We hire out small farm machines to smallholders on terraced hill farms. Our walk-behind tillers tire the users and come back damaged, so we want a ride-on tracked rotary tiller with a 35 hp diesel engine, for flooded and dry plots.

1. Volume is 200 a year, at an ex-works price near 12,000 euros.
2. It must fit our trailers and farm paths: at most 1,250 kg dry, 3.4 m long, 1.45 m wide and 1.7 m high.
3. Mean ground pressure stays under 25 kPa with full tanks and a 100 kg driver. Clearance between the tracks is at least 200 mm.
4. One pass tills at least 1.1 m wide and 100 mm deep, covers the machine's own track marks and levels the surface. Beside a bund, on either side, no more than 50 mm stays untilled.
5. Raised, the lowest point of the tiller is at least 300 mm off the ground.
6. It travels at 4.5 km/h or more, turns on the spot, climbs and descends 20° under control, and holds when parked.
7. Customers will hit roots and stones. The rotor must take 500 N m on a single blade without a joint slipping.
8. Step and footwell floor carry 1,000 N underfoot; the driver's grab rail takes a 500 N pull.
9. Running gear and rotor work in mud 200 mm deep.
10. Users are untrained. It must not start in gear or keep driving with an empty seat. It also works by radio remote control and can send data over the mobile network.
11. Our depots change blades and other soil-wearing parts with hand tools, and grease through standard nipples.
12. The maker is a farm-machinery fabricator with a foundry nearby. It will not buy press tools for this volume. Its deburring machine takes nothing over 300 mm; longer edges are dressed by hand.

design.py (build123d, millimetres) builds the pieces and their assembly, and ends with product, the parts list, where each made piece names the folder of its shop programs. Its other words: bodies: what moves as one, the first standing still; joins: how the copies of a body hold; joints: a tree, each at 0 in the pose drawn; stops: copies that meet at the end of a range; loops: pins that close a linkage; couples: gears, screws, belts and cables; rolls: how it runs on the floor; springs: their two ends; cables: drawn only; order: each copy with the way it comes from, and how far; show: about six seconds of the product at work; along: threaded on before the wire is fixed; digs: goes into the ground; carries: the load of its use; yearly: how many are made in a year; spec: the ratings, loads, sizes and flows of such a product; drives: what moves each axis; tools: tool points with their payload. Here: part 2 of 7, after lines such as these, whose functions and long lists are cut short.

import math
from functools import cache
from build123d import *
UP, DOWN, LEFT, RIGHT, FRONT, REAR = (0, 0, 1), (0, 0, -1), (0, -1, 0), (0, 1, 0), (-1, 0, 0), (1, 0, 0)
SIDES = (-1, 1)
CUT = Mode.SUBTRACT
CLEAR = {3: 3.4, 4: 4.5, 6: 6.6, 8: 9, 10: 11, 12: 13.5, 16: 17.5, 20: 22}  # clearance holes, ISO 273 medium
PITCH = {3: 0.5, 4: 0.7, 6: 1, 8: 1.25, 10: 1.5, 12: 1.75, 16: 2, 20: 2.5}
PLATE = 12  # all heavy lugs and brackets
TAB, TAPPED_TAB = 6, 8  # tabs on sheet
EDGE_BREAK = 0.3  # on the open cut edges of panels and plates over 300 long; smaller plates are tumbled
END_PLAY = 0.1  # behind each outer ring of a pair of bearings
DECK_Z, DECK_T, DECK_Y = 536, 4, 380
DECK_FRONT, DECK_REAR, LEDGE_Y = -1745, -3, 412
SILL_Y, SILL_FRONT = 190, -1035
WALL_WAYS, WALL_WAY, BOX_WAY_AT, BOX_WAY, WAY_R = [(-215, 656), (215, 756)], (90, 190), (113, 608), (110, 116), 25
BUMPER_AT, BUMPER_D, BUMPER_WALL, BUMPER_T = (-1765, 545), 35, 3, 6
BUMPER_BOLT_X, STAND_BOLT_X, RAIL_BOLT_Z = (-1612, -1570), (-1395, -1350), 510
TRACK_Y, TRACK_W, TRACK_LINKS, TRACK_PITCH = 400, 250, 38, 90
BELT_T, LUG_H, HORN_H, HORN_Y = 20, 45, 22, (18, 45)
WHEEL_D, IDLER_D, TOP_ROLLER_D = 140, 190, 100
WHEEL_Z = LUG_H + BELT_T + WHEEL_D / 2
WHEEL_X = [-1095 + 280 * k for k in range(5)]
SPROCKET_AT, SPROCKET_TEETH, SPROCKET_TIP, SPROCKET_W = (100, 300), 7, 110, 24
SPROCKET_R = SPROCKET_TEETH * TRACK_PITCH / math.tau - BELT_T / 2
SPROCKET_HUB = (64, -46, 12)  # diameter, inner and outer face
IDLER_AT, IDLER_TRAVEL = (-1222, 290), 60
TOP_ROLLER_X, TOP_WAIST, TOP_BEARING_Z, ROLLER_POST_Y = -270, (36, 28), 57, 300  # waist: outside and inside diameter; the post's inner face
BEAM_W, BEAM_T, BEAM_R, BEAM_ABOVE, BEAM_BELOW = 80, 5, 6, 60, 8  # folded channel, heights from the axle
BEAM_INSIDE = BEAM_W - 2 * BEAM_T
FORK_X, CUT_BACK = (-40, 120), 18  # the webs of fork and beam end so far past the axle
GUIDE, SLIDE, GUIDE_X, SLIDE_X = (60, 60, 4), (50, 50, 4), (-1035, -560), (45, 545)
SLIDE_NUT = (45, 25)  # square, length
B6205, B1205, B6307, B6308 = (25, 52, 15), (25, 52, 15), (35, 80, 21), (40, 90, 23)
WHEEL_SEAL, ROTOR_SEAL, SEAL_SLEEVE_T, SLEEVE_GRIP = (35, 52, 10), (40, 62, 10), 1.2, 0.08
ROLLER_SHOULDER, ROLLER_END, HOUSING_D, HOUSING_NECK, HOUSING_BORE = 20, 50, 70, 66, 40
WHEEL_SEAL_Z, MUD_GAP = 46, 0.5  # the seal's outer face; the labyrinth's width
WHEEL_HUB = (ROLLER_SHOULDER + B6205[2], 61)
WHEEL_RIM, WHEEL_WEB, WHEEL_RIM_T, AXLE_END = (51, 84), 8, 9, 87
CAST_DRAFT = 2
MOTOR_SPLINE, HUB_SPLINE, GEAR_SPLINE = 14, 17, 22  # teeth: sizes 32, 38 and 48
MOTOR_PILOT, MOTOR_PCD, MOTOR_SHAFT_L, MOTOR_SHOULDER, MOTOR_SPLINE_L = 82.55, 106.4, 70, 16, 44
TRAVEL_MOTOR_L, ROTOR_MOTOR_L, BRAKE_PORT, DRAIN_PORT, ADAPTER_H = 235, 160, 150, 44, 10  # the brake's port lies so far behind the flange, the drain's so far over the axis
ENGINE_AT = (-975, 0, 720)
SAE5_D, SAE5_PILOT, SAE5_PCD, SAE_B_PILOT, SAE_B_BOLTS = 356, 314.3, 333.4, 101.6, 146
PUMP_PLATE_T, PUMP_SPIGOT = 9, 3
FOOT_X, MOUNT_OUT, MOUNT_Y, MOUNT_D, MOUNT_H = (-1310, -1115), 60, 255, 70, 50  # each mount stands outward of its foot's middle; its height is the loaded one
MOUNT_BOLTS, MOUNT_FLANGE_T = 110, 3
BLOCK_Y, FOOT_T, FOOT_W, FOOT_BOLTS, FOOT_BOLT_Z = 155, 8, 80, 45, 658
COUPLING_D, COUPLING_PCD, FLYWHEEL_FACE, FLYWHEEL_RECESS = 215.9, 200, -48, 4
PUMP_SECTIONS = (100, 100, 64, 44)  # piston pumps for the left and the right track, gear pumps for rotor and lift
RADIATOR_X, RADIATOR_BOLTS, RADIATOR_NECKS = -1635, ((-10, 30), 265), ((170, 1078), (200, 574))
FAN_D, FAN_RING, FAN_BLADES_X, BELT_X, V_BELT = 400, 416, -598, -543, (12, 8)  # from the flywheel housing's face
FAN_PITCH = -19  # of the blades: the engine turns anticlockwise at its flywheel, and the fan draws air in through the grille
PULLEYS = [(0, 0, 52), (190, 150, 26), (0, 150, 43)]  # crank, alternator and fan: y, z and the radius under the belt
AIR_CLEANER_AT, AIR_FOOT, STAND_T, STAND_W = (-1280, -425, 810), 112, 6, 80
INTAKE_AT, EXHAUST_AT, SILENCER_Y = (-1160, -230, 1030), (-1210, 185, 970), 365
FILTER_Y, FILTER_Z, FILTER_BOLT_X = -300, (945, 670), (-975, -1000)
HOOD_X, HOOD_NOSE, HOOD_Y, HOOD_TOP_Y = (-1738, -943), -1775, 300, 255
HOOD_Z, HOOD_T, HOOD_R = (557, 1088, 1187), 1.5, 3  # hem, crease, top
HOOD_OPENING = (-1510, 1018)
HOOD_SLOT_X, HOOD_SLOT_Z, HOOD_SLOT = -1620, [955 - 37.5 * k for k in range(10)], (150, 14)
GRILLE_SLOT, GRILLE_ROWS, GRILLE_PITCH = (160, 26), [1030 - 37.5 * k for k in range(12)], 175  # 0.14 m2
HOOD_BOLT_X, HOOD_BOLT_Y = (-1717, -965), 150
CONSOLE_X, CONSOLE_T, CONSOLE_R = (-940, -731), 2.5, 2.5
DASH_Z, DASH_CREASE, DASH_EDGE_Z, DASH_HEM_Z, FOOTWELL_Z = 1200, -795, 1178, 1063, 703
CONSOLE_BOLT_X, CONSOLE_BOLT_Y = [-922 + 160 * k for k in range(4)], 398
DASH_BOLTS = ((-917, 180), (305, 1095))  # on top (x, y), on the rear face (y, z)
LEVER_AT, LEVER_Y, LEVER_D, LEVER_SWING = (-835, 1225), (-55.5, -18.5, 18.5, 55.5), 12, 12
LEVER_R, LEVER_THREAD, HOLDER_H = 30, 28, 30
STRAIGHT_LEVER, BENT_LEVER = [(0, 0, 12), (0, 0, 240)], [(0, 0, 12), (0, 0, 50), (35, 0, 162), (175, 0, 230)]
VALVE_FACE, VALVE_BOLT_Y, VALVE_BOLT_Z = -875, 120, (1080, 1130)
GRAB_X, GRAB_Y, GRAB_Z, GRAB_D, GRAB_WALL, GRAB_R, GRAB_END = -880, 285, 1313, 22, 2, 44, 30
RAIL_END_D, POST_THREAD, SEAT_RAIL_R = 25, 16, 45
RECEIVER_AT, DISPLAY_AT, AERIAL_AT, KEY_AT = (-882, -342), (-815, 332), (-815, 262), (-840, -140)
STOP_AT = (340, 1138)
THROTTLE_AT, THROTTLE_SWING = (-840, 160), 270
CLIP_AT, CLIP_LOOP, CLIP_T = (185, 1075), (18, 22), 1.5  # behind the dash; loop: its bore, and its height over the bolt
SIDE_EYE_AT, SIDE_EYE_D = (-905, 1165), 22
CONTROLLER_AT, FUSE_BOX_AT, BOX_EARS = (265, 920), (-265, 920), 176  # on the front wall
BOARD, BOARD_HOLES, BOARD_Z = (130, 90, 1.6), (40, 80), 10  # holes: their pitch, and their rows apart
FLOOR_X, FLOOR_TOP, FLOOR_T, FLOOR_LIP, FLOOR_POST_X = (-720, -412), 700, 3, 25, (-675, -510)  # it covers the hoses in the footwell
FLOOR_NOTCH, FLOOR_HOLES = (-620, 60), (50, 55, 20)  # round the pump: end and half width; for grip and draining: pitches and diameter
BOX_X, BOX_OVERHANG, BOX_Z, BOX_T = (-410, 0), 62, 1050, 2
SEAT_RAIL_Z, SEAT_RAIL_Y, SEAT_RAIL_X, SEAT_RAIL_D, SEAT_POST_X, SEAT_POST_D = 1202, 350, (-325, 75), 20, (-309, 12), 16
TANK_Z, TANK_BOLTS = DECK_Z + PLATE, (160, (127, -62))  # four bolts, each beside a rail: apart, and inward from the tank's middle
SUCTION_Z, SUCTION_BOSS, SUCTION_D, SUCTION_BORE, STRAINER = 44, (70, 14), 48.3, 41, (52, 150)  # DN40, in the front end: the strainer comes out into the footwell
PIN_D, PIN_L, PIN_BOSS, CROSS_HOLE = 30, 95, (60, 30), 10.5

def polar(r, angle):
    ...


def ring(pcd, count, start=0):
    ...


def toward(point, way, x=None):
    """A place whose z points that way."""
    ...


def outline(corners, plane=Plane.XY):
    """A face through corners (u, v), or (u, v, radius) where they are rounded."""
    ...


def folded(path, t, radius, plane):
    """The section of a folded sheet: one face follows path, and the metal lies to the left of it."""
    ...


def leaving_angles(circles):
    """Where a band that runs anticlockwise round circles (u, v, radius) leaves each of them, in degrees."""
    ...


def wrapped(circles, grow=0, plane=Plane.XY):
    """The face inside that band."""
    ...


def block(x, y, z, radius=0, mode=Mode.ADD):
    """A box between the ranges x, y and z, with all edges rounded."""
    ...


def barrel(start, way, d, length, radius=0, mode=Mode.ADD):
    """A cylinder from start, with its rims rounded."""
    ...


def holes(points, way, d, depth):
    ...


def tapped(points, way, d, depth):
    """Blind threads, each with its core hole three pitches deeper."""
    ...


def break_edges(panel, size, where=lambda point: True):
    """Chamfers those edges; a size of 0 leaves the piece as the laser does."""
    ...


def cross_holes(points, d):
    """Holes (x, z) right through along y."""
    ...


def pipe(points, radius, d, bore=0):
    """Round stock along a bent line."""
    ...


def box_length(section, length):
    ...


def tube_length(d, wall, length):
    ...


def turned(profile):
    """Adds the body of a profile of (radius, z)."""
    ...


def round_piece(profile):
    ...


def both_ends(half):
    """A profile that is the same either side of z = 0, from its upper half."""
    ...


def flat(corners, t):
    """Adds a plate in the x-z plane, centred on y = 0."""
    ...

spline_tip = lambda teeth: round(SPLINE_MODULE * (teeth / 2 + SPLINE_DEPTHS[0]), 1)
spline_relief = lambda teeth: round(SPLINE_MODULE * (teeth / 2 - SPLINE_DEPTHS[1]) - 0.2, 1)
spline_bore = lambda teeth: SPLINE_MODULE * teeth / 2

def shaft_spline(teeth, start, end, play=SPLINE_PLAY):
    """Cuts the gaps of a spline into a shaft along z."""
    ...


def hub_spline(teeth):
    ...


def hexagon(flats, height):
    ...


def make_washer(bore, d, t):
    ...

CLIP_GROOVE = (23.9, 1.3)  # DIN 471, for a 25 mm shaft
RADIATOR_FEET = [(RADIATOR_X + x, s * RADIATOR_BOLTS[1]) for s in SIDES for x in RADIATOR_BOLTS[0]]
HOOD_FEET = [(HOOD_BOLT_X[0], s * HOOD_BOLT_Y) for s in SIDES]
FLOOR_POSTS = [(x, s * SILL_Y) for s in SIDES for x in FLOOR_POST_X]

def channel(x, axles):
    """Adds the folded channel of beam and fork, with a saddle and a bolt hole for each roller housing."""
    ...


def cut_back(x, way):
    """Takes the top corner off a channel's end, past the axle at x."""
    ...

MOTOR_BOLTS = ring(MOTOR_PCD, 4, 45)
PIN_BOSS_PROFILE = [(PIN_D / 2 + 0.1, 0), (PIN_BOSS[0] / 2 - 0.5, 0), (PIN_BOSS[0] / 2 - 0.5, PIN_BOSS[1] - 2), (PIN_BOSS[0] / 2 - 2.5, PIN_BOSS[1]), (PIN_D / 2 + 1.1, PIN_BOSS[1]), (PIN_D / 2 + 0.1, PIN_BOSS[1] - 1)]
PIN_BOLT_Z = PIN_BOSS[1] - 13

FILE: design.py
PIN_PROFILE = [(0, PIN_BOSS[1] + 2), (PIN_D / 2 - 1.05, PIN_BOSS[1] + 2), (PIN_D / 2 - 0.05, PIN_BOSS[1] + 1), (PIN_D / 2 - 0.05, PIN_BOSS[1] + 5 - PIN_L), (PIN_D / 2 - 1.55, PIN_BOSS[1] + 2 - PIN_L), (0, PIN_BOSS[1] + 2 - PIN_L)]


def make_pin_boss():
    with BuildPart() as boss:
        turned(PIN_BOSS_PROFILE)
        holes([(-PIN_BOSS[0] / 2, 0, PIN_BOLT_Z)], REAR, CROSS_HOLE, PIN_BOSS[0])
    return boss.part


def make_pin():
    with BuildPart() as pin:
        turned(PIN_PROFILE)
        holes([(-PIN_D / 2, 0, PIN_BOLT_Z)], REAR, CROSS_HOLE, PIN_D)
    return pin.part


def make_bumper_plate():
    z = RAIL_BOLT_Z - BUMPER_AT[1]
    with BuildPart() as plate:
        flat([(215, z - 26, 6), (215, z + 20, 6), (55, z + 20, 30), (15, 30, 25), (-28, 24, 15), (-32, 8, 3), (-56, 8, 7), (-56, -10, 7), (-25, -14, 10), (45, z - 26, 40)], BUMPER_T)
        cross_holes([(x - BUMPER_AT[0], z) for x in BUMPER_BOLT_X], CLEAR[10])
        cross_holes([(0, 0)], 16)  # tow hole; it vents the tube too
    return plate.part


def make_bumper_tube():
    return tube_length(BUMPER_D, BUMPER_WALL, 2 * DECK_Y)


# ---------------------------------------------------------------- running gear

SEAT_R, SEAL_R = B6205[1] / 2, WHEEL_SEAL[0] / 2
COLLAR_R, COLLAR_Z = SEAT_R - MUD_GAP, WHEEL_SEAL_Z + MUD_GAP
HOUSING_PROFILE = both_ends([(HOUSING_BORE / 2, ROLLER_SHOULDER - END_PLAY), (SEAT_R, ROLLER_SHOULDER - END_PLAY), (SEAT_R, ROLLER_END - 1), (SEAT_R + 0.5, ROLLER_END), (HOUSING_NECK / 2 - 1.1, ROLLER_END),
                             (HOUSING_NECK / 2 - 0.1, ROLLER_END - 1), (HOUSING_NECK / 2 - 0.1, BEAM_W / 2 - BEAM_T - 0.5), (HOUSING_D / 2, BEAM_W / 2 - BEAM_T - 0.5)])


def threaded_end(d, shoulder, end):
    """The profile of a thread of diameter d from its tip down to the shoulder, with chamfer and relief."""
    core, relief = d / 2 - 0.75 * PITCH[d], 2 * PITCH[d]
    return [(0, end), (core, end), (d / 2, end - 0.75 * PITCH[d]), (d / 2, shoulder + relief), (core, shoulder + relief), (core, shoulder)]


AXLE_PROFILE = both_ends([*threaded_end(20, WHEEL_HUB[1] - 5, AXLE_END), (B6205[0] / 2 - 0.5, WHEEL_HUB[1] - 5), (B6205[0] / 2, WHEEL_HUB[1] - 6), (B6205[0] / 2, ROLLER_SHOULDER), (15.5, ROLLER_SHOULDER)])


def make_roller_housing():
    with BuildPart() as housing:
        turned(HOUSING_PROFILE)
        holes([(0, 0, 0)], REAR, 12, HOUSING_D)
    return housing.part


def make_roller_axle():
    return round_piece(AXLE_PROFILE)


def wheel_profile(d):
    """A cup that opens outward; hub, tread and bore are turned, the rest stays as cast."""
    (inner, outer), r, bore = WHEEL_RIM, d / 2, B6205[0] / 2 + 0.025
    web, lean = inner + WHEEL_WEB, math.tan(math.radians(CAST_DRAFT)) * (outer - inner)
    return [(bore, WHEEL_HUB[0] + 0.5), (bore + 0.5, WHEEL_HUB[0]), (SEAL_R - 1, WHEEL_HUB[0]), (SEAL_R, WHEEL_HUB[0] + 2.5), (SEAL_R, COLLAR_Z), (COLLAR_R, COLLAR_Z), (COLLAR_R, inner), (r - 2, inner), (r, inner + 2),
            (r, outer - 2), (r - 2, outer), (r - WHEEL_RIM_T + lean, outer), (r - WHEEL_RIM_T, web, 4), (24, web, 2), (23, WHEEL_HUB[1]), (bore, WHEEL_HUB[1])]


def make_road_wheel():
    return round_piece(wheel_profile(WHEEL_D))


def make_idler_wheel():
    return round_piece(wheel_profile(IDLER_D))


def make_idler_fork():
    with BuildPart() as fork:
        channel(FORK_X, [0])
        cut_back(0, -1)  # the track's horns pass 10 clear
    return fork.part


def make_fork_sole():
    """Closes the fork under the slide tube, and ties its webs to it."""
    with BuildPart() as sole:
        with BuildSketch():
            Rectangle(FORK_X[1] - SLIDE_X[0], BEAM_INSIDE, align=(Align.MIN, Align.CENTER))
        extrude(amount=-TAB)
    return sole.part


def make_slide_tube():
    return box_length(SLIDE, SLIDE_X[1] - SLIDE_X[0])


def make_slide_nut():
    with BuildPart() as nut:
        with BuildSketch():
            Rectangle(SLIDE_NUT[0], SLIDE_NUT[0])
            Circle(10, mode=CUT)
        extrude(amount=SLIDE_NUT[1])
    return nut.part


SCREW_JOURNAL, SCREW_THREAD_END, SCREW_SQUARE, SCREW_REACH = PLATE - 4, PLATE + 25, (10, 14), 145  # z runs rearward from the collar's thrust face
SCREW_PROFILE = [(0, SCREW_THREAD_END + SCREW_SQUARE[1]), (6.5, SCREW_THREAD_END + SCREW_SQUARE[1]), (6.5, SCREW_THREAD_END), *threaded_end(16, SCREW_JOURNAL, SCREW_THREAD_END)[2:], (10, SCREW_JOURNAL), (10, 0), (15.5, 0), (15.5, -10),
                 *((r, -z) for r, z in threaded_end(20, 10, SCREW_REACH)[::-1])]


def make_tension_screw():
    with BuildPart() as screw:
        turned(SCREW_PROFILE)
        for s in SIDES:  # two flats for a 10 mm spanner
            block((-10, 10), (s * SCREW_SQUARE[0] / 2, s * 10), (SCREW_THREAD_END + 2, 60), mode=CUT)
    return screw.part


# The top roller is a spool: its two treads run beside the horns, where the road wheels do.
TOP_END, TOP_FLOOR, CLIP_Z, STUB_ROOT = WHEEL_RIM[1], TOP_BEARING_Z - END_PLAY, TOP_BEARING_Z + B6205[2], TRACK_Y - ROLLER_POST_Y - PLATE
TOP_ROLLER_PROFILE = both_ends([(TOP_WAIST[1] / 2, TOP_FLOOR - 1.5), (22, TOP_FLOOR - 1.5), (22, TOP_FLOOR), (SEAT_R, TOP_FLOOR), (SEAT_R, TOP_END - 1), (SEAT_R + 0.5, TOP_END), (TOP_ROLLER_D / 2 - 2, TOP_END),
                                (TOP_ROLLER_D / 2, TOP_END - 2), (TOP_ROLLER_D / 2, WHEEL_RIM[0]), (TOP_WAIST[0] / 2, WHEEL_RIM[0])])
STUB_THREAD = 22
ROLLER_STUB_PROFILE = [(0, CLIP_Z + 4), (11.5, CLIP_Z + 4), (12.5, CLIP_Z + 3), (12.5, CLIP_Z + CLIP_GROOVE[1]), (CLIP_GROOVE[0] / 2, CLIP_Z + CLIP_GROOVE[1]), (CLIP_GROOVE[0] / 2, CLIP_Z), (12.5, CLIP_Z), (12.5, -CLIP_Z),
                       (SEAL_R - 1, -CLIP_Z), (SEAL_R, -CLIP_Z - 2), (SEAL_R, -STUB_ROOT), (0, -STUB_ROOT)]


def make_top_roller():
    return round_piece(TOP_ROLLER_PROFILE)


def make_roller_stub():
    with BuildPart() as stub:
        turned(ROLLER_STUB_PROFILE)
        tapped([(0, 0, -STUB_ROOT)], UP, 12, STUB_THREAD)
    return stub.part


def sprocket_casting(stock=0):
    """Teeth, rim, web and hub, parted in the teeth's middle plane; stock is left on the hub's faces."""
    hub, inner, outer = SPROCKET_HUB
    half_root, half_tip, step = 11, 4.2, 360 / SPROCKET_TEETH
    with BuildPart() as sprocket:
        with BuildSketch():
            Circle(SPROCKET_R)
            for k in range(SPROCKET_TEETH):
                add(outline([(*polar(r, k * step + a), radius) for r, a, radius in ((SPROCKET_R - 4, -half_root - 1, 0), (SPROCKET_TIP, -half_tip, 5), (SPROCKET_TIP, half_tip, 5), (SPROCKET_R - 4, half_root + 1, 0))]))
        extrude(amount=SPROCKET_W / 2, taper=CAST_DRAFT)
        mirror(about=Plane.XY)
        for s in SIDES:
            revolve(outline([(hub / 2 - 2, s * 20), (hub / 2, s * 7, 4), (SPROCKET_R - 18, s * 7, 4), (SPROCKET_R - 14, s * 20)], Plane.XZ), Axis.Z, mode=CUT)
        turned([(0, inner - stock), (hub / 2 - 3, inner - stock), (hub / 2 - 1, 0), (hub / 2 - 2, outer + stock), (0, outer + stock)])
    return sprocket.part


def make_sprocket():
    with BuildPart() as sprocket:
        add(sprocket_casting())
        holes([(0, 0, -60)], UP, 2 * spline_bore(MOTOR_SPLINE), 100)
        hub_spline(MOTOR_SPLINE)
    return sprocket.part


def make_end_washer():
    return make_washer(CLEAR[10], 50, TAB)


TRACK_WHEELS = [(WHEEL_X[0], WHEEL_Z, WHEEL_D / 2), (WHEEL_X[-1], WHEEL_Z, WHEEL_D / 2), (*SPROCKET_AT, SPROCKET_R), (*IDLER_AT, IDLER_D / 2)]


def track_stations():
    """Places on the belt's middle at every half pitch, z outward; the first is the hole on top of the sprocket."""
    angles, runs = leaving_angles(TRACK_WHEELS), []
    for k in (2, 3, 0, 1):
        (x, z, r), following = TRACK_WHEELS[k], TRACK_WHEELS[(k + 1) % 4]
        r += BELT_T / 2
        runs.append((math.radians((angles[k] - angles[k - 1]) % 360) * r, (x, z), r, angles[k - 1], True))
        runs.append((math.sqrt(math.dist((x, z), following[:2]) ** 2 - (TRACK_WHEELS[k][2] - following[2]) ** 2), (x, z), r, angles[k], False))
    whole, places = sum(run[0] for run in runs), []
    for n in range(2 * TRACK_LINKS):
        s = (math.radians((90 - angles[1]) % 360) * runs[0][2] + n * whole / TRACK_LINKS / 2) % whole
        for length, centre, r, angle, curved in runs:
            if s <= length:
                break
            s -= length
        angle, ahead = (angle + math.degrees(s / r), 0) if curved else (angle, s)
        (nx, nz), (tx, tz) = polar(1, angle), polar(1, angle + 90)
        places.append(toward((centre[0] + r * nx + ahead * tx, 0, centre[1] + r * nz + ahead * tz), (nx, 0, nz), (tx, 0, tz)))
    return places


def make_track():
    half, stations = BELT_T / 2, track_stations()
    with BuildPart() as link:
        flat([(-21, 0), (21, 0), (9, half + LUG_H), (-9, half + LUG_H)], TRACK_W - 4)
        for s in SIDES:
            extrude(outline([(s * HORN_Y[0], 1), (s * HORN_Y[1], 1), (s * (HORN_Y[1] - 6), -half - HORN_H), (s * HORN_Y[0], -half - HORN_H)], Plane.YZ), 12, both=True)
    with BuildPart() as track:
        extrude(wrapped(TRACK_WHEELS, BELT_T, Plane.XZ), TRACK_W / 2, both=True)
        extrude(wrapped(TRACK_WHEELS, 0, Plane.XZ), TRACK_W / 2, both=True, mode=CUT)
        with Locations(stations[1::2]):
            add(link.part)
        with Locations(stations[::2]):
            Box(42, SPROCKET_W + 6, 2 * BELT_T, mode=CUT)
    return track.part


def orbital_motor(length):
    """The case: its flange's face is z = 0, the body lies below, the two ports face +x."""
    with BuildPart() as motor:
        with BuildSketch():
            RectangleRounded(102, 102, 14)
        extrude(amount=-18)
        barrel((0, 0, 0), UP, MOTOR_PILOT, 6)
        barrel((0, 0, -18), DOWN, 88, 40)
        barrel((0, 0, -55), DOWN, 116, length - 110, 4)
        extrude(outline([(-54, -54, 44), (62, -46, 8), (62, 46, 8), (-54, 54, 44)], Plane.XY.offset(12 - length)), 48)
        barrel((0, 0, 14 - length), DOWN, 62, 14, 4)
        for x, y in ring(88, 4, 45):
            barrel((x, y, 14 - length), DOWN, 17, 9, 1)
        holes([(x, y, 0) for x, y in MOTOR_BOLTS], DOWN, 12, 18)
        holes([(0, 0, 6)], DOWN, 38.1, 66)
        holes([(0, 0, -30)], DOWN, 50.1, 20)
        holes([(62, s * 24, 36 - length) for s in SIDES], FRONT, 21, 14)  # G1/2
    return motor.part


def make_travel_motor():
    with BuildPart() as motor:
        add(orbital_motor(TRAVEL_MOTOR_L))
        barrel((62, 0, -BRAKE_PORT), FRONT, 20, 10)
        barrel((DRAIN_PORT, 0, -TRAVEL_MOTOR_L), UP, 18, 14)
    return motor.part


def make_rotor_motor():
    return orbital_motor(ROTOR_MOTOR_L)


def make_motor_shaft():
    r, neck, start = spline_tip(MOTOR_SPLINE), spline_relief(MOTOR_SPLINE), MOTOR_SHAFT_L - MOTOR_SPLINE_L
    with BuildPart() as shaft:
        turned([(0, -59), (19, -59), (19, -49.9), (25, -49.9), (25, -30.1), (19, -30.1), (19, MOTOR_SHOULDER), (neck, MOTOR_SHOULDER), (neck, start), (r, start), (r, MOTOR_SHAFT_L - 1), (r - 1, MOTOR_SHAFT_L), (0, MOTOR_SHAFT_L)])
        shaft_spline(MOTOR_SPLINE, start - 1, MOTOR_SHAFT_L + 1)
        holes([(0, 0, MOTOR_SHAFT_L)], DOWN, 10, 24)
    return shaft.part


ELBOW, ELBOW_THREAD = [(0, 0, ADAPTER_H + 16), (0, 0, 78), (70, 0, 78)], (22, 12)  # 24 degree cone, 15L: M22 x 1.5


def make_port_adapter():
    with BuildPart() as adapter:
        barrel((0, 0, 0), DOWN, 21, 12)
        add(hexagon(27, ADAPTER_H))
        barrel((0, 0, ADAPTER_H), UP, ELBOW_THREAD[0], ELBOW_THREAD[1] + 2)
    return adapter.part


def make_hose_elbow():
    """Its nut turns on the tube, so the elbow is aimed first and then tightened; origin: on the motor's port."""
    with BuildPart() as elbow:
        add(Pos(0, 0, ADAPTER_H + 2) * hexagon(27, 18))
        pipe(ELBOW, 32, 18)
        barrel((45, 0, ELBOW[2][2]), REAR, 26, 35, 2)
        holes([(0, 0, ADAPTER_H + 2)], UP, *ELBOW_THREAD)
    return elbow.part


# ---------------------------------------------------------------- engine, pump and cooling

ENGINE = Pos(*ENGINE_AT)
FOOT_PATTERN = [(a * FOOT_BOLTS / 2, b * FOOT_BOLTS / 2) for a in SIDES for b in SIDES]
ENGINE_PADS = [(x - ENGINE_AT[0] + dx, s * BLOCK_Y, FOOT_BOLT_Z - ENGINE_AT[2] + dz) for s in SIDES for x in FOOT_X for dx, dz in FOOT_PATTERN]
SAE5_BOLTS, COUPLING_BOLTS = ring(SAE5_PCD, 8, 22.5), ring(COUPLING_PCD, 6)
INTAKE, EXHAUST = (Vector(at) - Vector(ENGINE_AT) for at in (INTAKE_AT, EXHAUST_AT))
EXHAUST_BOLTS = [EXHAUST + (s * 38, 0, 0) for s in SIDES]
FAN_Z, PULLEY_SHAFT = ENGINE_AT[2] + PULLEYS[2][1], [(10, -10), (10, -32), (15, -32), (15, -40), (10, -40), (10, -45), (0, -45)]
WATER_OUTLET, ACTUATOR_PLUG = (-485, 55, RADIATOR_NECKS[0][1] - ENGINE_AT[2]), (-320, -170, 215)


def pulley_rim(r):
    """The profile of a V-belt's pulley about z = 0, from front to back; groove and belt are drawn square."""
    half = V_BELT[0] / 2 + 0.5
    return [(r + V_BELT[1], 10), (r + V_BELT[1], half), (r, half), (r, -half), (r + V_BELT[1], -half), (r + V_BELT[1], -10)]


def fan_guard():
    """The ring and the finger guard that the engine carries round its fan; z runs forward from the belt."""
    back = BELT_X - FAN_BLADES_X - 28
    with BuildPart() as guard:
        with BuildSketch(Plane.XY.offset(back)):
            for r in range(FAN_RING // 2, 40, -12):
                Circle(r)
                Circle(r - 3.5, mode=CUT)
            for angle in (0, 60, 120):
                Rectangle(FAN_RING - 4, 6, rotation=angle)
            Circle(40)
            Circle(35, mode=CUT)
        extrude(amount=3)
        add(Pos(0, 0, back) * tube_length(FAN_RING, 2, 45))
        for x, y in (polar(170, angle) for angle in (0, 60, 120)):  # stays from the timing case
            barrel((x, y, back + 3), DOWN, 14, back + 18)
    return guard.part


def make_engine():
    """Origin: the crank's axis in the face of the flywheel housing."""
    guard = fan_guard()
    with BuildPart() as engine:
        barrel((0, 0, 0), FRONT, SAE5_D, 88)
        block((-500, -80), (-BLOCK_Y, BLOCK_Y), (-105, 90), 10)  # crankcase
        block((-490, -90), (-112, 112), (70, 255), 14)
        block((-470, -115), (-115, 115), (-195, -90), 25)  # sump
        block((-485, -95), (-102, 102), (245, 340), 8)  # head
        block((-470, -110), (-72, 72), (310, 412), 24)  # rocker cover
        barrel((-420, 0, 405), UP, 50, 25, 4)
        block((-530, -495), (-175, 110), (-80, 190), 14)  # timing case
        add(toward((BELT_X, *PULLEYS[2][:2]), FRONT, LEFT) * guard)
        barrel((WATER_OUTLET[0], 0, 335), UP, 50, 48, 5)  # thermostat, water outlet and inlet
        barrel(WATER_OUTLET, LEFT, 32, WATER_OUTLET[1])
        barrel((-465, 140, 0), RIGHT, 40, 82, 6)
        barrel((-465, 200, 0), DOWN, 32, 30)
        block((-430, -140), (-170, -95), (275, 345), 22)  # inlet manifold
        barrel((INTAKE.X, -160, INTAKE.Z), LEFT, 50, -160 - INTAKE.Y)
        block((-440, -140), (95, 165), (222, 290), 20)  # exhaust manifold
        block((EXHAUST.X - 52, EXHAUST.X + 52), (150, EXHAUST.Y), (EXHAUST.Z - 28, EXHAUST.Z + 28))
        block((-500, -300), (-205, -105), (60, 185), 12)  # injection pump
        block((ACTUATOR_PLUG[0] - 80, ACTUATOR_PLUG[0]), (-200, -140), (180, 240), 6)  # the governor's actuator
        for x in (-390, -290, -190):
            barrel((x, -88, 330), UP, 22, 50, 3)
        barrel((-500, *PULLEYS[1][:2]), REAR, 125, 140, 14)  # alternator
        barrel((-500, *PULLEYS[1][:2]), FRONT, 50, 30)
        block((-480, -440), (100, 190), (120, 180))
        barrel((-80, 175, 75), FRONT, 90, 200, 8)  # starter, and its solenoid
        barrel((-100, 190, 125), FRONT, 48, 100, 4)
        barrel((-235, -150, 30), LEFT, 80, 85, 10)  # oil filter
        holes([(0, 0, 0)], FRONT, SAE5_PILOT, 80)
        holes([(BELT_X, y, z) for y, z, _ in PULLEYS[1:]], REAR, 20.1, 46)
        holes([(BELT_X + 31.9, y, z) for y, z, _ in PULLEYS[1:]], REAR, 30.1, 8.2)
        holes([(0, 0, 0)], FRONT, 60.1, 540)
        holes([(-290, 0, 0)], FRONT, 90.1, 30)
        holes([(0, y, z) for y, z in SAE5_BOLTS], FRONT, 10, 22)
        holes(ENGINE_PADS[:8], RIGHT, 10, 22)
        holes(ENGINE_PADS[8:], LEFT, 10, 22)
        holes(EXHAUST_BOLTS, LEFT, 8, 18)
        holes([EXHAUST], LEFT, 34, 40)
        holes([INTAKE], RIGHT, 42, 80)
    return engine.part


def make_crankshaft():
    pulley = round_piece([(0, 10), *pulley_rim(PULLEYS[0][2]), (0, -10)])
    with BuildPart() as crank:
        barrel((FLYWHEEL_FACE + FLYWHEEL_RECESS, 0, 0), FRONT, 290, 32, 2)
        holes([(FLYWHEEL_FACE, 0, 0)], REAR, COUPLING_D, FLYWHEEL_RECESS)
        barrel((FLYWHEEL_FACE, 0, 0), FRONT, 60, 495)
        barrel((-290.1, 0, 0), FRONT, 90, 29.8)
        add(toward((BELT_X, 0, 0), FRONT) * pulley)
        holes([(FLYWHEEL_FACE, y, z) for y, z in COUPLING_BOLTS], FRONT, 8, 18)
    return crank.part

def spline(d):
    """The 13 teeth of an SAE B shaft."""
    return outline([polar(d / 2 - depth, 360 * (k + f) / 13) for k in range(13) for f, depth in ((0, 1.8), (0.2, 0), (0.5, 0), (0.7, 1.8))], Plane.YZ)


def make_coupling():
    with BuildPart() as coupling:
        barrel((0, 0, 0), REAR, COUPLING_D - 0.06, 8)
        barrel((0, 0, 0), REAR, 160, 26, 3)
        barrel((0, 0, 0), REAR, 60, 42, 2)
        holes([(0, y, z) for y, z in COUPLING_BOLTS], REAR, CLEAR[8], 8)
        extrude(spline(22.3), 42, mode=CUT)
    return coupling.part


PUMP_PILOT_R, PLATE_SPIGOT_R = SAE_B_PILOT / 2 + 0.025, SAE5_PILOT / 2 - 0.04
PUMP_PLATE_PROFILE = [(PUMP_PILOT_R, PUMP_PLATE_T - 0.5), (PUMP_PILOT_R, -PUMP_SPIGOT), (PLATE_SPIGOT_R - 0.5, -PUMP_SPIGOT), (PLATE_SPIGOT_R, 0.5 - PUMP_SPIGOT), (PLATE_SPIGOT_R, 0), (SAE5_D / 2, 0), (SAE5_D / 2, PUMP_PLATE_T),
                      (PUMP_PILOT_R + 0.5, PUMP_PLATE_T)]


def make_pump_plate():
    """Its spigot centres it in the flywheel housing; z = 0 lies on the housing's face."""
    with BuildPart() as plate:
        turned(PUMP_PLATE_PROFILE)
        holes([(x, y, PUMP_PLATE_T) for x, y in SAE5_BOLTS], DOWN, CLEAR[10], PUMP_PLATE_T)
        holes([(x, y, PUMP_PLATE_T) for x, y in ring(SAE_B_BOLTS, 2)], DOWN, 12, PUMP_PLATE_T + PUMP_SPIGOT)
    return plate.part


PUMP_FLANGE, PUMP_REACH = 15, 82  # the ports stand so far from the axis
PUMP_END = PUMP_FLANGE + sum(PUMP_SECTIONS)
PUMP_PORT_X = [PUMP_FLANGE + sum(PUMP_SECTIONS[:k]) + length / 2 for k, length in enumerate(PUMP_SECTIONS)]
PUMP_INLET = (PUMP_PORT_X[2] + 65, 0, TANK_Z + SUCTION_Z - ENGINE_AT[2])
TRAVEL_PORTS = [[(x - 18 * s, s * (44 - 28 * row), -PUMP_REACH) for row in (0, 1)] for s, x in zip(SIDES, PUMP_PORT_X)]
PILOT_PORTS = [[(x + 22 * (1 - row), y, PUMP_REACH) for row in range(3)] for x, y in zip(PUMP_PORT_X, LEVER_Y[1:3])]  # ahead, astern and the pilot supply
PUMP_BRAKE_PORT, PUMP_SOLENOIDS = (PUMP_FLANGE + PUMP_SECTIONS[0], 0, -PUMP_REACH), [(x, -PUMP_REACH, 40) for x in PUMP_PORT_X[:2]]
PUMP_DRAIN_IN = (PUMP_PORT_X[0] + 30, 30, -PUMP_REACH)  # the motors' leakage enters the piston pumps' common case below, and all leaves by an elbow at its top
PUMP_DRAIN = [(PUMP_PORT_X[1] + 34, y, z) for y, z in ((-45, 52), (-92, 52), (-92, 15))]


def make_pump():
    with BuildPart() as pump:
        extrude(wrapped([(-SAE_B_BOLTS / 2, 0, 15), (0, -8, 52), (SAE_B_BOLTS / 2, 0, 15), (0, 8, 52)], 0, Plane.YZ), PUMP_FLANGE)
        barrel((0, 0, 0), FRONT, SAE_B_PILOT, 9)
        barrel((0, 0, 0), REAR, 80, sum(PUMP_SECTIONS))
        for x, length, travel, pilot, solenoid in zip(PUMP_PORT_X, PUMP_SECTIONS, TRAVEL_PORTS, PILOT_PORTS, PUMP_SOLENOIDS):
            block((x - length / 2 + 1, x + length / 2 - 1), (-58, 58), (-70, 70), 10)
            barrel(solenoid, RIGHT, 32, 2 * PUMP_REACH - 10, 4)  # servo piston and cut-off solenoid
            for port in travel:
                barrel(port, UP, 25, 25)
            for port in pilot:
                barrel(port, DOWN, 17, 20)
        barrel(PUMP_BRAKE_PORT, UP, 12, 50)
        barrel(PUMP_DRAIN_IN, UP, 16, 20)
        pipe(PUMP_DRAIN, 20, 24)
        for x, length in zip(PUMP_PORT_X[2:], PUMP_SECTIONS[2:]):
            block((x - length / 2 + 1, x + length / 2 - 1), (-48, 48), (-58, 58), 8)
            barrel((x, 0, 50), UP, 26, PUMP_REACH - 50)  # pressure port
        pipe([(PUMP_PORT_X[2], 0, -50), (PUMP_PORT_X[2], 0, PUMP_INLET[2]), PUMP_INLET], 35, SUCTION_D)  # common inlet
        for y, z in ((a * 30, b * 40) for a in SIDES for b in SIDES):
            barrel((PUMP_END - 5, y, z), REAR, 16, 12, 1)
        holes([(0, y, z) for y, z in ring(SAE_B_BOLTS, 2)], REAR, CLEAR[12], PUMP_FLANGE)
        holes([(-9, 0, 0)], REAR, 24.1, 80)
        holes([(30, 0, 0)], REAR, 40.1, 20)
    return pump.part


def make_pump_shaft():
    with BuildPart() as shaft:
        barrel((-14, 0, 0), REAR, 24, 84)
        barrel((30.1, 0, 0), REAR, 40, 19.8)
        extrude(spline(22.2), -50)
    return shaft.part


def make_engine_foot():
    """It has a hole to either side for the mount, so one foot serves all four corners. Origin: between these; +y runs to the engine."""
    reach, top, half = MOUNT_Y - BLOCK_Y, FOOT_BOLT_Z - DECK_Z - MOUNT_H, MOUNT_OUT + 22
    side = [(half, -24, 14), (half, 16, 14), (FOOT_W / 2, reach - 40, 20), (FOOT_W / 2, reach + 1)]
    with BuildPart() as foot:
        extrude(folded([(-28, 0), (reach, 0), (reach, top + FOOT_BOLTS / 2 + 16)], FOOT_T, 12, Plane.YZ), half + 1, both=True)
        extrude(outline([*side, *((-c[0], *c[1:]) for c in side[::-1])]), 2 * top, both=True, mode=Mode.INTERSECT)
        holes([(s * MOUNT_OUT, 0, 0) for s in SIDES], UP, CLEAR[12], FOOT_T)
        cross_holes([(dx, top + dz) for dx, dz in FOOT_PATTERN], CLEAR[10])
    return foot.part


def make_rubber_mount():
    """A steel bell holds the core captive, and the washer over it is the bump stop."""
    r = MOUNT_D / 2
    with BuildPart() as mount:
        extrude(wrapped([(-MOUNT_BOLTS / 2, 0, 15), (0, 0, r), (MOUNT_BOLTS / 2, 0, 15), (0, 0, r)]), MOUNT_FLANGE_T)
        turned([(0, 0), (r - 1, 0), (r - 4, MOUNT_H - 7, 8), (14, MOUNT_H - 7), (14, MOUNT_H - 4), (r - 7, MOUNT_H - 4), (r - 7, MOUNT_H), (0, MOUNT_H)])
        holes([(s * MOUNT_BOLTS / 2, 0, 0) for s in SIDES], UP, CLEAR[10], MOUNT_FLANGE_T)
        holes([(0, 0, MOUNT_H)], DOWN, 12, 26)
    return mount.part


NECK_X = 62


def make_radiator():
    """Water core, oil core in front of it, and a shroud over the whole core behind."""
    fan = FAN_Z - DECK_Z
    with BuildPart() as radiator:
        block((-45, 45), (-282, 282), (0, 4))
        block((-32, 32), (-240, 240), (2, 70), 8)
        block((-25, 25), (-235, 235), (60, 520))
        block((-32, 32), (-240, 240), (510, 575), 12)
        barrel((0, 0, 570), UP, 55, 30, 5)
        block((-75, -24), (-200, 200), (130, 440), 6)
        for z in range(150, 430, 20):
            block((-80, -70), (-170, 170), (z, z + 8), mode=CUT)
        block((24, 48), (-234, 234), (62, 562))
        block((25, 45), (-231, 231), (72, 508), mode=CUT)
        holes([(33, 0, fan)], REAR, FAN_RING + 20, 20)  # a rubber lip closes the gap to the fan's ring
        for y, z in RADIATOR_NECKS:
            barrel((30, y, z - DECK_Z), REAR, 32, NECK_X - 30)
        holes([(x - RADIATOR_X, y, 0) for x, y in RADIATOR_FEET], UP, CLEAR[8], 4)
    return radiator.part


def make_fan():
    """On the water pump's pulley and shaft; z runs forward from the belt."""
    z, tip = BELT_X - FAN_BLADES_X, FAN_D / 2 - 3
    with BuildPart() as fan:
        turned([(0, z + 13), (65, z + 13, 4), (65, z - 13, 4), (25, z - 13), (25, 10), *pulley_rim(PULLEYS[2][2]), *PULLEY_SHAFT])
        for k in range(7):
            add(Rot(0, 0, 360 * k / 7) * Pos(0, 0, z - 1.5) * Rot(FAN_PITCH, 0, 0) * Solid.extrude(outline([(55, -24), (tip, -42, 14), (tip, 42, 14), (55, 24)]), (0, 0, 3)))
    return fan.part


def make_alternator_pulley():
    return round_piece([(0, 10), *pulley_rim(PULLEYS[1][2]), *PULLEY_SHAFT])


def make_fan_belt():
    with BuildPart() as belt:
        extrude(wrapped(PULLEYS, V_BELT[1], Plane.YZ), V_BELT[0] / 2, both=True)
        extrude(wrapped(PULLEYS, 0, Plane.YZ), V_BELT[0] / 2, both=True, mode=CUT)
    return belt.part


AIR_BOLT_X = [x - AIR_CLEANER_AT[0] for x in STAND_BOLT_X]


def make_air_cleaner():
    """Origin: the middle of the body's rear end, where the outlet comes out."""
    with BuildPart() as cleaner:
        barrel((0, 0, 0), FRONT, 190, 140, 10)
        barrel((-128, 0, 0), FRONT, 212, 120, 14)
        barrel((-150, 0, 0), FRONT, 222, 14, 4)
        barrel((-38, 0, 0), FRONT, 196, 75)
        for y, z in ring(216, 2, 90):  # the cover's clips
            barrel((-142, y, z), FRONT, 14, 60, 4)
        for y, z in ring(206, 16, 11.25):  # and the ribs that it is gripped by
            barrel((-228, y, z), FRONT, 16, 18, 3)
        for x, d in ((-116, 196), (-212, 216)):  # two bands, each drawn shut by a screw
            barrel((x, 0, 0), FRONT, d, 12)
            for s in SIDES:
                block((x - 12, x), (-d / 2 - 13, 3 - d / 2), (s * 8, s * 12))
                barrel((x - 6, -d / 2 - 7, s * 12), (0, 0, s), 10, 6, 1)
            barrel((x - 6, -d / 2 - 7, -24), UP, 6, 42)
        barrel((-5, 0, 0), REAR, 50, 50)
        barrel((-45, 0, 60), UP, 62, 75)
        barrel((-45, 0, 100), UP, 68, 10, 1)  # the rain cap's clamp
        add(Pos(-45, 0, 0) * Solid.revolve(outline([(0, 112), (50, 112), (58, 128), (58, 200, 34), (0, 200)], Plane.XZ), 360, Axis.Z))  # rain cap
        barrel((-45, 0, 136), UP, 121, 6, 1)
        for angle in range(0, 360, 60):  # its inlets
            add(Pos(-45, 0, 125) * Rot(0, 0, angle + 30) * Solid.make_box(20, 40, 16, Plane((44, -20, -8))), mode=CUT)
        block((AIR_BOLT_X[0] - 16, AIR_BOLT_X[1] + 16), (-28, 28), (-AIR_FOOT, -80))
        holes([(x, 0, -AIR_FOOT) for x in AIR_BOLT_X], UP, 8, 18)
        holes([(45, 0, 0)], FRONT, 42, 60)
    return cleaner.part


def make_air_stand():
    """Origin: on the rail's side, midway between its bolts."""
    top, reach = AIR_CLEANER_AT[2] - AIR_FOOT - RAIL_BOLT_Z, AIR_CLEANER_AT[1] + DECK_Y
    spread = [x - sum(STAND_BOLT_X) / 2 for x in STAND_BOLT_X]
    with BuildPart() as stand:
        extrude(folded([(0, -24), (0, top), (reach - 25, top)], STAND_T, 8, Plane.YZ), STAND_W / 2, both=True)
        cross_holes([(x, 0) for x in spread], CLEAR[10])
        holes([(x, reach, top) for x in spread], DOWN, CLEAR[8], STAND_T)
        with BuildSketch(Plane.XZ):
            with Locations((0, top / 2)):
                SlotOverall(120, 16, rotation=90)
        extrude(amount=STAND_T, mode=CUT)
    return stand.part


def make_intake_hose():
    x, y, z = Vector(INTAKE_AT) - Vector(AIR_CLEANER_AT)
    with BuildPart() as hose:
        pipe([(15, 0, 0), (105, 0, 0), (112, 0, z - 40), (x, 90, z), (x, y + 30, z)], 50, 62, 50)
    return hose.part


def make_hose_clip():
    with BuildPart() as clip:
        barrel((0, 0, 0), UP, 63.4, 12)
        block((30, 42), (-12, 12), (0, 12), 2)
        holes([(0, 0, 0)], UP, 61.8, 12)
    return clip.part


def make_silencer():
    """Origin: the middle of the inlet's flange."""
    y = SILENCER_Y - EXHAUST_AT[1]
    with BuildPart() as silencer:
        block((-52, 52), (0, 8), (-28, 28))
        barrel((0, 0, 0), RIGHT, 40, y)
        barrel((0, y, -45), UP, 104, 420, 10)
        for z in (20, 340):
            barrel((0, y, z), UP, 108, 8, 2)
        pipe([(0, y, 370), (0, y, 455), (-32, y, 495)], 55, 38, 34)
        cross_holes([(s * 38, 0) for s in SIDES], CLEAR[8])
        holes([(0, 0, 0)], RIGHT, 34, y)
    return silencer.part


def line_filter(d, length, head):
    """A fuel filter with its lug, and a priming knob or tap of diameter head; origin: the lug's back, at the wall."""
    x = FILTER_BOLT_X[1] - CONSOLE_X[0] - 40
    with BuildPart() as piece:
        block((x, FILTER_BOLT_X[0] - CONSOLE_X[0] + 12), (-8, 0), (-13, 13))
        barrel((x, -32, -22), UP, d + 8, 34, 6)
        barrel((x, -32, 0), UP, 30, 30, 5)
        barrel((x, -32, -20), DOWN, d, length, 8)
        barrel((x - d / 2 - 16, -32, -4), REAR, 10, d / 2)
        barrel((x, -32, -2), LEFT, head, d / 2 + 16, 3)
        cross_holes([(at - CONSOLE_X[0], 0) for at in FILTER_BOLT_X], CLEAR[8])
    return piece.part


def make_fuel_filter():
    return line_filter(48, 138, 36)


def make_water_separator():
    return line_filter(46, 62, 18)


def make_filter_tab():
    with BuildPart() as tab:
        flat([(0, -16), (0, 16), (FILTER_BOLT_X[1] - CONSOLE_X[0] - 14, 16, 6), (FILTER_BOLT_X[1] - CONSOLE_X[0] - 14, -16, 6)], TAPPED_TAB)
        cross_holes([(x - CONSOLE_X[0], 0) for x in FILTER_BOLT_X], 8)
    return tab.part


# ---------------------------------------------------------------- hood; origin: on the deck under its front

HOOD = Pos(HOOD_X[0], 0, DECK_Z)
HEM, CREASE, CROWN = (z - DECK_Z for z in HOOD_Z)
NOSE, HOOD_L = HOOD_NOSE - HOOD_X[0], HOOD_X[1] - HOOD_X[0]
HOOD_SECTION = [(HOOD_Y, HEM), (HOOD_Y, CREASE), (HOOD_TOP_Y, CROWN), (-HOOD_TOP_Y, CROWN), (-HOOD_Y, CREASE), (-HOOD_Y, HEM)]


def make_hood(edge_break=EDGE_BREAK):
    x, z = HOOD_OPENING[0] - HOOD_X[0], HOOD_OPENING[1] - DECK_Z
    with BuildPart() as hood:
        extrude(folded(HOOD_SECTION, HOOD_T, HOOD_R, Plane.YZ.offset(NOSE)), HOOD_L - NOSE)
        with BuildSketch(Plane.XZ):
            add(outline([(0, HEM), (x - 20, HEM, 30), (x, z, 60), (HOOD_L, z), (HOOD_L, CROWN + 1), (NOSE, CROWN + 1), (NOSE, CROWN - 4), (0, CREASE + 4)]))
            with Locations((INTAKE_AT[0] - HOOD_X[0], z + 8)):
                Circle(46, mode=CUT)
            with Locations([(HOOD_SLOT_X - HOOD_X[0], at - DECK_Z) for at in HOOD_SLOT_Z]):
                SlotOverall(*HOOD_SLOT, mode=CUT)
        extrude(amount=HOOD_Y + 1, both=True, mode=Mode.INTERSECT)
        holes([(HOOD_BOLT_X[1] - HOOD_X[0], s * HOOD_BOLT_Y, CROWN) for s in SIDES], DOWN, CLEAR[8], HOOD_T)
        break_edges(hood, edge_break, lambda point: not NOSE + 1 < point.X < -1)
        break_edges(hood, edge_break * 2 / 3)  # the slopes of the nose
    return hood.part


def make_grille(edge_break=EDGE_BREAK):
    y, top = HOOD_Y - HOOD_T, CROWN - HOOD_T
    with BuildPart() as grille:
        extrude(folded([(NOSE + 3, top - 0.6), (3, CREASE), (3, 0), (40, 0)], HOOD_T, HOOD_R, Plane.XZ), y, both=True)
        with BuildSketch(Plane.YZ):
            add(outline([(s * u, v) for s, side in ((1, 1), (-1, -1)) for u, v in [(y, -1), (y, CREASE - 2), (HOOD_TOP_Y - 2.5, top + 1)][::side]]))
        extrude(amount=60, both=True, mode=Mode.INTERSECT)
        with BuildSketch(Plane.YZ):
            with Locations([(k * GRILLE_PITCH, at - DECK_Z) for at in GRILLE_ROWS for k in (-1, 0, 1)]):
                SlotOverall(*GRILLE_SLOT)
        extrude(amount=10, mode=CUT)
        holes([(x - HOOD_X[0], at, 0) for x, at in HOOD_FEET], UP, CLEAR[8], HOOD_T)
        break_edges(grille, edge_break)
    return grille.part


def make_hood_ledge():
    with BuildPart() as ledge:
        with BuildSketch():
            add(outline([(0, -HOOD_BOLT_Y - 50), (0, HOOD_BOLT_Y + 50), (-42, HOOD_BOLT_Y + 50, 8), (-42, -HOOD_BOLT_Y - 50, 8)]))
            with Locations([(HOOD_BOLT_X[1] - CONSOLE_X[0], s * HOOD_BOLT_Y) for s in SIDES]):
                Circle(4, mode=CUT)
        extrude(amount=-TAPPED_TAB)
    return ledge.part


# ---------------------------------------------------------------- console; origin: on the deck under its front

CONSOLE = Pos(CONSOLE_X[0], 0, DECK_Z)
CONSOLE_H, CONSOLE_L, CONSOLE_INSIDE = DASH_Z - DECK_Z, CONSOLE_X[1] - CONSOLE_X[0], DECK_Y - CONSOLE_T
WALL_X = CONSOLE_X[0] + CONSOLE_T
WALL_BOLTS = [(y + s * BOX_EARS / 2, z) for y, z in (CONTROLLER_AT, FUSE_BOX_AT) for s in SIDES]
DASH_FITTINGS = [(RECEIVER_AT[0] + s * 30, RECEIVER_AT[1]) for s in SIDES] + [(DISPLAY_AT[0], DISPLAY_AT[1] + s * 18) for s in SIDES] + [AERIAL_AT]


def make_right_console_side(edge_break=EDGE_BREAK):
    length = BOX_X[0] - 2 - CONSOLE_X[0]
    with BuildPart() as side:
        extrude(folded([(CONSOLE_INSIDE, CONSOLE_H), (CONSOLE_INSIDE, 0), (LEDGE_Y, 0)], CONSOLE_T, CONSOLE_R, Plane.YZ), length)
        extrude(outline([(0, -1), (length, -1), (length, FOOTWELL_Z - DECK_Z), (CONSOLE_L, FOOTWELL_Z - DECK_Z, 8), (CONSOLE_L, DASH_EDGE_Z - DECK_Z, 5), (DASH_CREASE - CONSOLE_X[0], CONSOLE_H, 5), (0, CONSOLE_H)], Plane.XZ),
                LEDGE_Y + 1, both=True, mode=Mode.INTERSECT)
        holes([(x - CONSOLE_X[0], CONSOLE_BOLT_Y, 0) for x in CONSOLE_BOLT_X], UP, CLEAR[8], CONSOLE_T)
        cross_holes([(SIDE_EYE_AT[0] - CONSOLE_X[0], SIDE_EYE_AT[1] - DECK_Z)], SIDE_EYE_D)
        break_edges(side, edge_break)
    return side.part


def make_left_console_side(edge_break=EDGE_BREAK):
    with BuildPart() as side:
        add(mirror(make_right_console_side(edge_break), Plane.XZ, mode=Mode.PRIVATE))
    return side.part


def make_console_wall(edge_break=EDGE_BREAK):
    with BuildPart() as wall:
        extrude(folded([(42, CONSOLE_H - CONSOLE_T), (0, CONSOLE_H - CONSOLE_T), (0, 0)], CONSOLE_T, CONSOLE_R, Plane.XZ), CONSOLE_INSIDE, both=True)
        with BuildSketch(Plane.YZ):  # ways for the pump, hoses and loom
            RectangleRounded(230, 600, 60)
            with Locations([(y, z - DECK_Z) for y, z in WALL_WAYS]):
                RectangleRounded(*WALL_WAY, WAY_R)
            with Locations([(y, z - DECK_Z) for y, z in WALL_BOLTS]):
                Circle(CLEAR[8] / 2)
        extrude(amount=CONSOLE_T, mode=CUT)
        holes([(DASH_BOLTS[0][0] - CONSOLE_X[0], s * DASH_BOLTS[0][1], CONSOLE_H) for s in SIDES], DOWN, CLEAR[8], 10)
        for s in SIDES:  # the flange stops short of the fittings on the dash
            block((-1, 50), (s * 240, s * DECK_Y), (CONSOLE_H - 9, CONSOLE_H), mode=CUT)
        break_edges(wall, edge_break)
    return wall.part


def make_dash(edge_break=EDGE_BREAK):
    top = lambda points: [(x - CONSOLE_X[0], y, CONSOLE_H) for x, y in points]
    with BuildPart() as dash:
        path = [(CONSOLE_L, DASH_HEM_Z - DECK_Z), (CONSOLE_L, DASH_EDGE_Z - DECK_Z), (DASH_CREASE - CONSOLE_X[0], CONSOLE_H), (0, CONSOLE_H)]
        extrude(folded(path, CONSOLE_T, CONSOLE_R, Plane.XZ), CONSOLE_INSIDE - 0.5, both=True)
        with BuildSketch(Plane.XY.offset(CONSOLE_H)):
            with Locations((LEVER_AT[0] - CONSOLE_X[0], 0)):
                RectangleRounded(46, 154, 6)
        extrude(amount=-CONSOLE_T, mode=CUT)
        holes(top(DASH_FITTINGS + [(DASH_BOLTS[0][0], s * DASH_BOLTS[0][1]) for s in SIDES] + [(GRAB_X, s * GRAB_Y) for s in SIDES]), DOWN, CLEAR[8], CONSOLE_T)
        holes(top([KEY_AT, THROTTLE_AT]), DOWN, 22.3, CONSOLE_T)
        holes(top([RECEIVER_AT, DISPLAY_AT]), DOWN, 12, CONSOLE_T)  # for their sockets
        holes([(CONSOLE_L, s * y, z - DECK_Z) for s in SIDES for y, z in (DASH_BOLTS[1], CLIP_AT)], FRONT, CLEAR[8], CONSOLE_T)
        holes([(CONSOLE_L, STOP_AT[0], STOP_AT[1] - DECK_Z)], FRONT, 22.3, CONSOLE_T)
        break_edges(dash, edge_break)
    return dash.part


def tab(reach, hole, half, t):
    """A tab that is welded on by one end, with a hole at reach from it."""
    with BuildPart() as piece:
        with BuildSketch():
            add(outline([(0, -half), (0, half), (reach + 14, half, 6), (reach + 14, -half, 6)]))
            with Locations((reach, 0)):
                Circle(hole / 2, mode=CUT)
        extrude(amount=t / 2, both=True)
    return piece.part


def make_dash_tab():
    return tab(CONSOLE_INSIDE - DASH_BOLTS[1][0], 8, 14, TAPPED_TAB)


def make_cable_clip():
    """A P-clip; z runs from the sheet along its bolt, and the loop lies toward +x."""
    bore, rise = CLIP_LOOP
    with BuildPart() as clip:
        block((-9, rise), (-8, 8), (0, CLIP_T))
        barrel((rise, -8, bore / 2 + CLIP_T), RIGHT, bore + 2 * CLIP_T - 0.2, 16)
        cross_holes([(rise, bore / 2 + CLIP_T)], bore + 0.2)
        holes([(0, 0, 0)], UP, CLEAR[8], CLIP_T)
    return clip.part


FLOOR_POST_H = FLOOR_TOP - FLOOR_T - DECK_Z


def make_floor(edge_break=EDGE_BREAK):
    """Origin: in its top, over the frame's."""
    (front, rear), (end, half), (along, across, d) = FLOOR_X, FLOOR_NOTCH, FLOOR_HOLES
    with BuildPart() as floor:
        extrude(folded([(rear, -FLOOR_LIP), (rear, 0), (front, 0), (front, -FLOOR_LIP)], FLOOR_T, FLOOR_T, Plane.XZ), CONSOLE_INSIDE - 2.5, both=True)
        extrude(outline([(front - 1, -half), (end, -half, 15), (end, half, 15), (front - 1, half)]), FLOOR_LIP + 1, both=True, mode=CUT)
        holes([(x, y, 0) for x, y in FLOOR_POSTS], DOWN, CLEAR[8], FLOOR_T)
        holes([(sum(FLOOR_POST_X) / 2 + i * along, s * (SILL_Y + k * across), 0) for s in SIDES for i in (-1, 0, 1) for k in (-1, 0, 1, 2)], DOWN, d, FLOOR_T)
        break_edges(floor, edge_break)
    return floor.part


def make_floor_post():
    return tapped_post(RAIL_END_D, FLOOR_POST_H)


VALVE_BOLTS = [(s * VALVE_BOLT_Y, z) for s in SIDES for z in VALVE_BOLT_Z]
VALVE_BRACKET_Z = sum(VALVE_BOLT_Z) / 2


def make_valve_bracket():
    depth, y = VALVE_FACE - WALL_X, VALVE_BOLT_Y + 24
    with BuildPart() as bracket:
        extrude(folded([(0, -y), (depth, -y), (depth, y), (0, y)], CONSOLE_T, CONSOLE_R, Plane.XY), 42, both=True)
        holes([(depth, at, z - VALVE_BRACKET_Z) for at, z in VALVE_BOLTS], FRONT, CLEAR[8], CONSOLE_T)
    return bracket.part


VALVE_PORT_X, VALVE_PORT_Z, VALVE_RETURN_Y = (62, 17, -22), -190, -88  # two work ports and the inlet of each section
VALVE_RETURNS = [(VALVE_PORT_X[0], VALVE_RETURN_Y - 3, 36), (VALVE_PORT_X[1], VALVE_RETURN_Y, 24), (VALVE_PORT_X[2], VALVE_RETURN_Y, 24)]  # to the filter, to and from the cooler
NEUTRAL_PLUG = (58, LEVER_Y[1] - 12, -93)


def make_valve():
    """Two spools, and between them the travel pumps' two pilot valves, under their lever forks; origin: the middle of the levers' axis."""
    face = VALVE_FACE - LEVER_AT[0]
    with BuildPart() as valve:
        block((face, 40), (-100, 100), (-165, -72), 4)
        block((face, face + 12), (-135, 135), (-160, -80))
        for y in LEVER_Y:
            block((-18, 18), (y - 17, y + 17), (-75, 13), 3)
            block((-20, 20), (y - 9.2, y + 9.2), (-14, 20), mode=CUT)
            barrel((30, y, -120), REAR, 26, 45, 3)
            for x in VALVE_PORT_X:
                barrel((x, y, -120), DOWN, 22, -120 - VALVE_PORT_Z)
        block((48, 68), (NEUTRAL_PLUG[1], LEVER_Y[3] + 12), (-110, -86), 2)  # neutral switches of the travel and rotor levers
        block((30, 84), (VALVE_RETURN_Y - 22, VALVE_RETURN_Y + 16), (-165, -100), 3)
        for x, y, d in VALVE_RETURNS:
            barrel((x, y, -160), DOWN, d, -160 - VALVE_PORT_Z)
        for s in SIDES:  # relief valves and solenoids
            barrel((10, s * 95, -120), (0, s, 0), 28, 55, 4)
        cross_holes([(0, 0)], 8.1)
        holes([(face, y, z - LEVER_AT[1]) for y, z in VALVE_BOLTS], REAR, CLEAR[8], 12)
    return valve.part


def make_lever_holder():
    with BuildPart() as holder:
        barrel((0, -9, 0), RIGHT, 24, 18)
        barrel((0, -16.5, 0), RIGHT, 8, 33)
        barrel((0, 0, 0), UP, 17.6, HOLDER_H)
        holes([(0, 0, HOLDER_H)], DOWN, LEVER_D, 18)
    return holder.part


def lever(path):
    with BuildPart() as piece:
        pipe(path, LEVER_R, LEVER_D)
    return piece.part


def make_straight_lever():
    return lever(STRAIGHT_LEVER)


def make_bent_lever():
    return lever(BENT_LEVER)


def make_grip():
    return round_piece([(LEVER_D / 2 - 0.15, -38), (8, -38), (9.5, 7, 6), (0, 7), (0, 0), (LEVER_D / 2 - 0.15, 0)])


GRAB_PATH = [(0, -GRAB_Y, GRAB_END), (0, -GRAB_Y, GRAB_Z - DASH_Z), (0, GRAB_Y, GRAB_Z - DASH_Z), (0, GRAB_Y, GRAB_END)]
SEAT_RAIL_PATH = [(x, s * SEAT_RAIL_Y, 0) for s in SIDES for x in SEAT_RAIL_X[::-s]]
SEAT_POST_H = SEAT_RAIL_Z - SEAT_RAIL_D / 2 - BOX_Z


def make_grab_rail():
    with BuildPart() as rail:
        pipe(GRAB_PATH, GRAB_R, GRAB_D, GRAB_D - 2 * GRAB_WALL)
    return rail.part


def tapped_post(d, length):
    with BuildPart() as post:
        barrel((0, 0, 0), UP, d, length)
        tapped([(0, 0, 0)], UP, 8, POST_THREAD)
    return post.part


def make_rail_end():
    return tapped_post(RAIL_END_D, GRAB_END)


def make_backing_washer():
    return make_washer(CLEAR[8], 50, TAB)


def socket(x=0, y=0):
    """Adds the keyed M12 socket that stands through the sheet."""
    barrel((x, y, 0), DOWN, 11.5, SOCKET_L)


SOCKET_L = 12


def make_receiver():
    with BuildPart() as receiver:
        block((-52, 52), (-33, 33), (-20, 142), 16)
        block((-60, 60), (-40, 40), (-30, 0), mode=CUT)
        holes([(s * 30, 0, 0) for s in SIDES], UP, 8, 16)
        socket()
    return receiver.part


DISPLAY_BROW = [(-5, 78), (112, 118)]


def make_display():
    with BuildPart() as display:
        flat([(-16, 0), (16, 0), (20, 22), (85, 22, 20), (118, 80, 12), *DISPLAY_BROW[::-1]], 76)
        holes([(0, s * 18, 0) for s in SIDES], UP, 8, 16)
        socket()
    return display.part


def make_display_hood():
    with BuildPart() as hood:
        flat([*DISPLAY_BROW, (48, 150, 14), (-8, 128, 14)], 80)
    return hood.part


def make_aerial():
    with BuildPart() as aerial:
        turned([(0, 0), (10, 0), (10, 28), (5, 40), (5, 120, 3), (0, 120)])
        holes([(0, 0, 0)], UP, 8, 16)
    return aerial.part


def panel_switch(head):
    """A 22 mm switch; origin: on the panel's front."""
    with BuildPart() as switch:
        turned([(0, -47), (10.5, -47), (10.5, -13), (11, -13), (11, 0), (14.75, 0), (14.75, 11), *head])
    return switch.part


def make_stop_button():
    return panel_switch([(9, 11), (9, 20), (20, 20), (20, 39, 9), (0, 39)])


def make_key_switch():
    return panel_switch([(21, 13), (21, 40, 6), (0, 40)])


def make_throttle():
    with BuildPart() as dial:
        add(panel_switch([(0, 11)]))
        holes([(0, 0, 11)], DOWN, 6.1, 30.1)
        holes([(0, 0, -8)], DOWN, 12.1, 6)
    return dial.part


def make_throttle_knob():
    with BuildPart() as knob:
        turned([(0, -19), (3, -19), (3, -13.9), (6, -13.9), (6, -8.1), (3, -8.1), (3, 11.5), (20, 11.5), (18, 20, 3), (0, 20)])
        block((-19, 22), (-4, 4), (14, 32), 3)
    return knob.part


def make_switch_nut():
    return make_washer(22, 29, 6)


BOARD_SCREWS = [((k - 1.5) * BOARD_HOLES[0], s * BOARD_HOLES[1] / 2) for k in range(4) for s in SIDES]
LID_SCREWS = [(a * 72, b * 52) for a in SIDES for b in SIDES]
CONTROLLER_H = 40
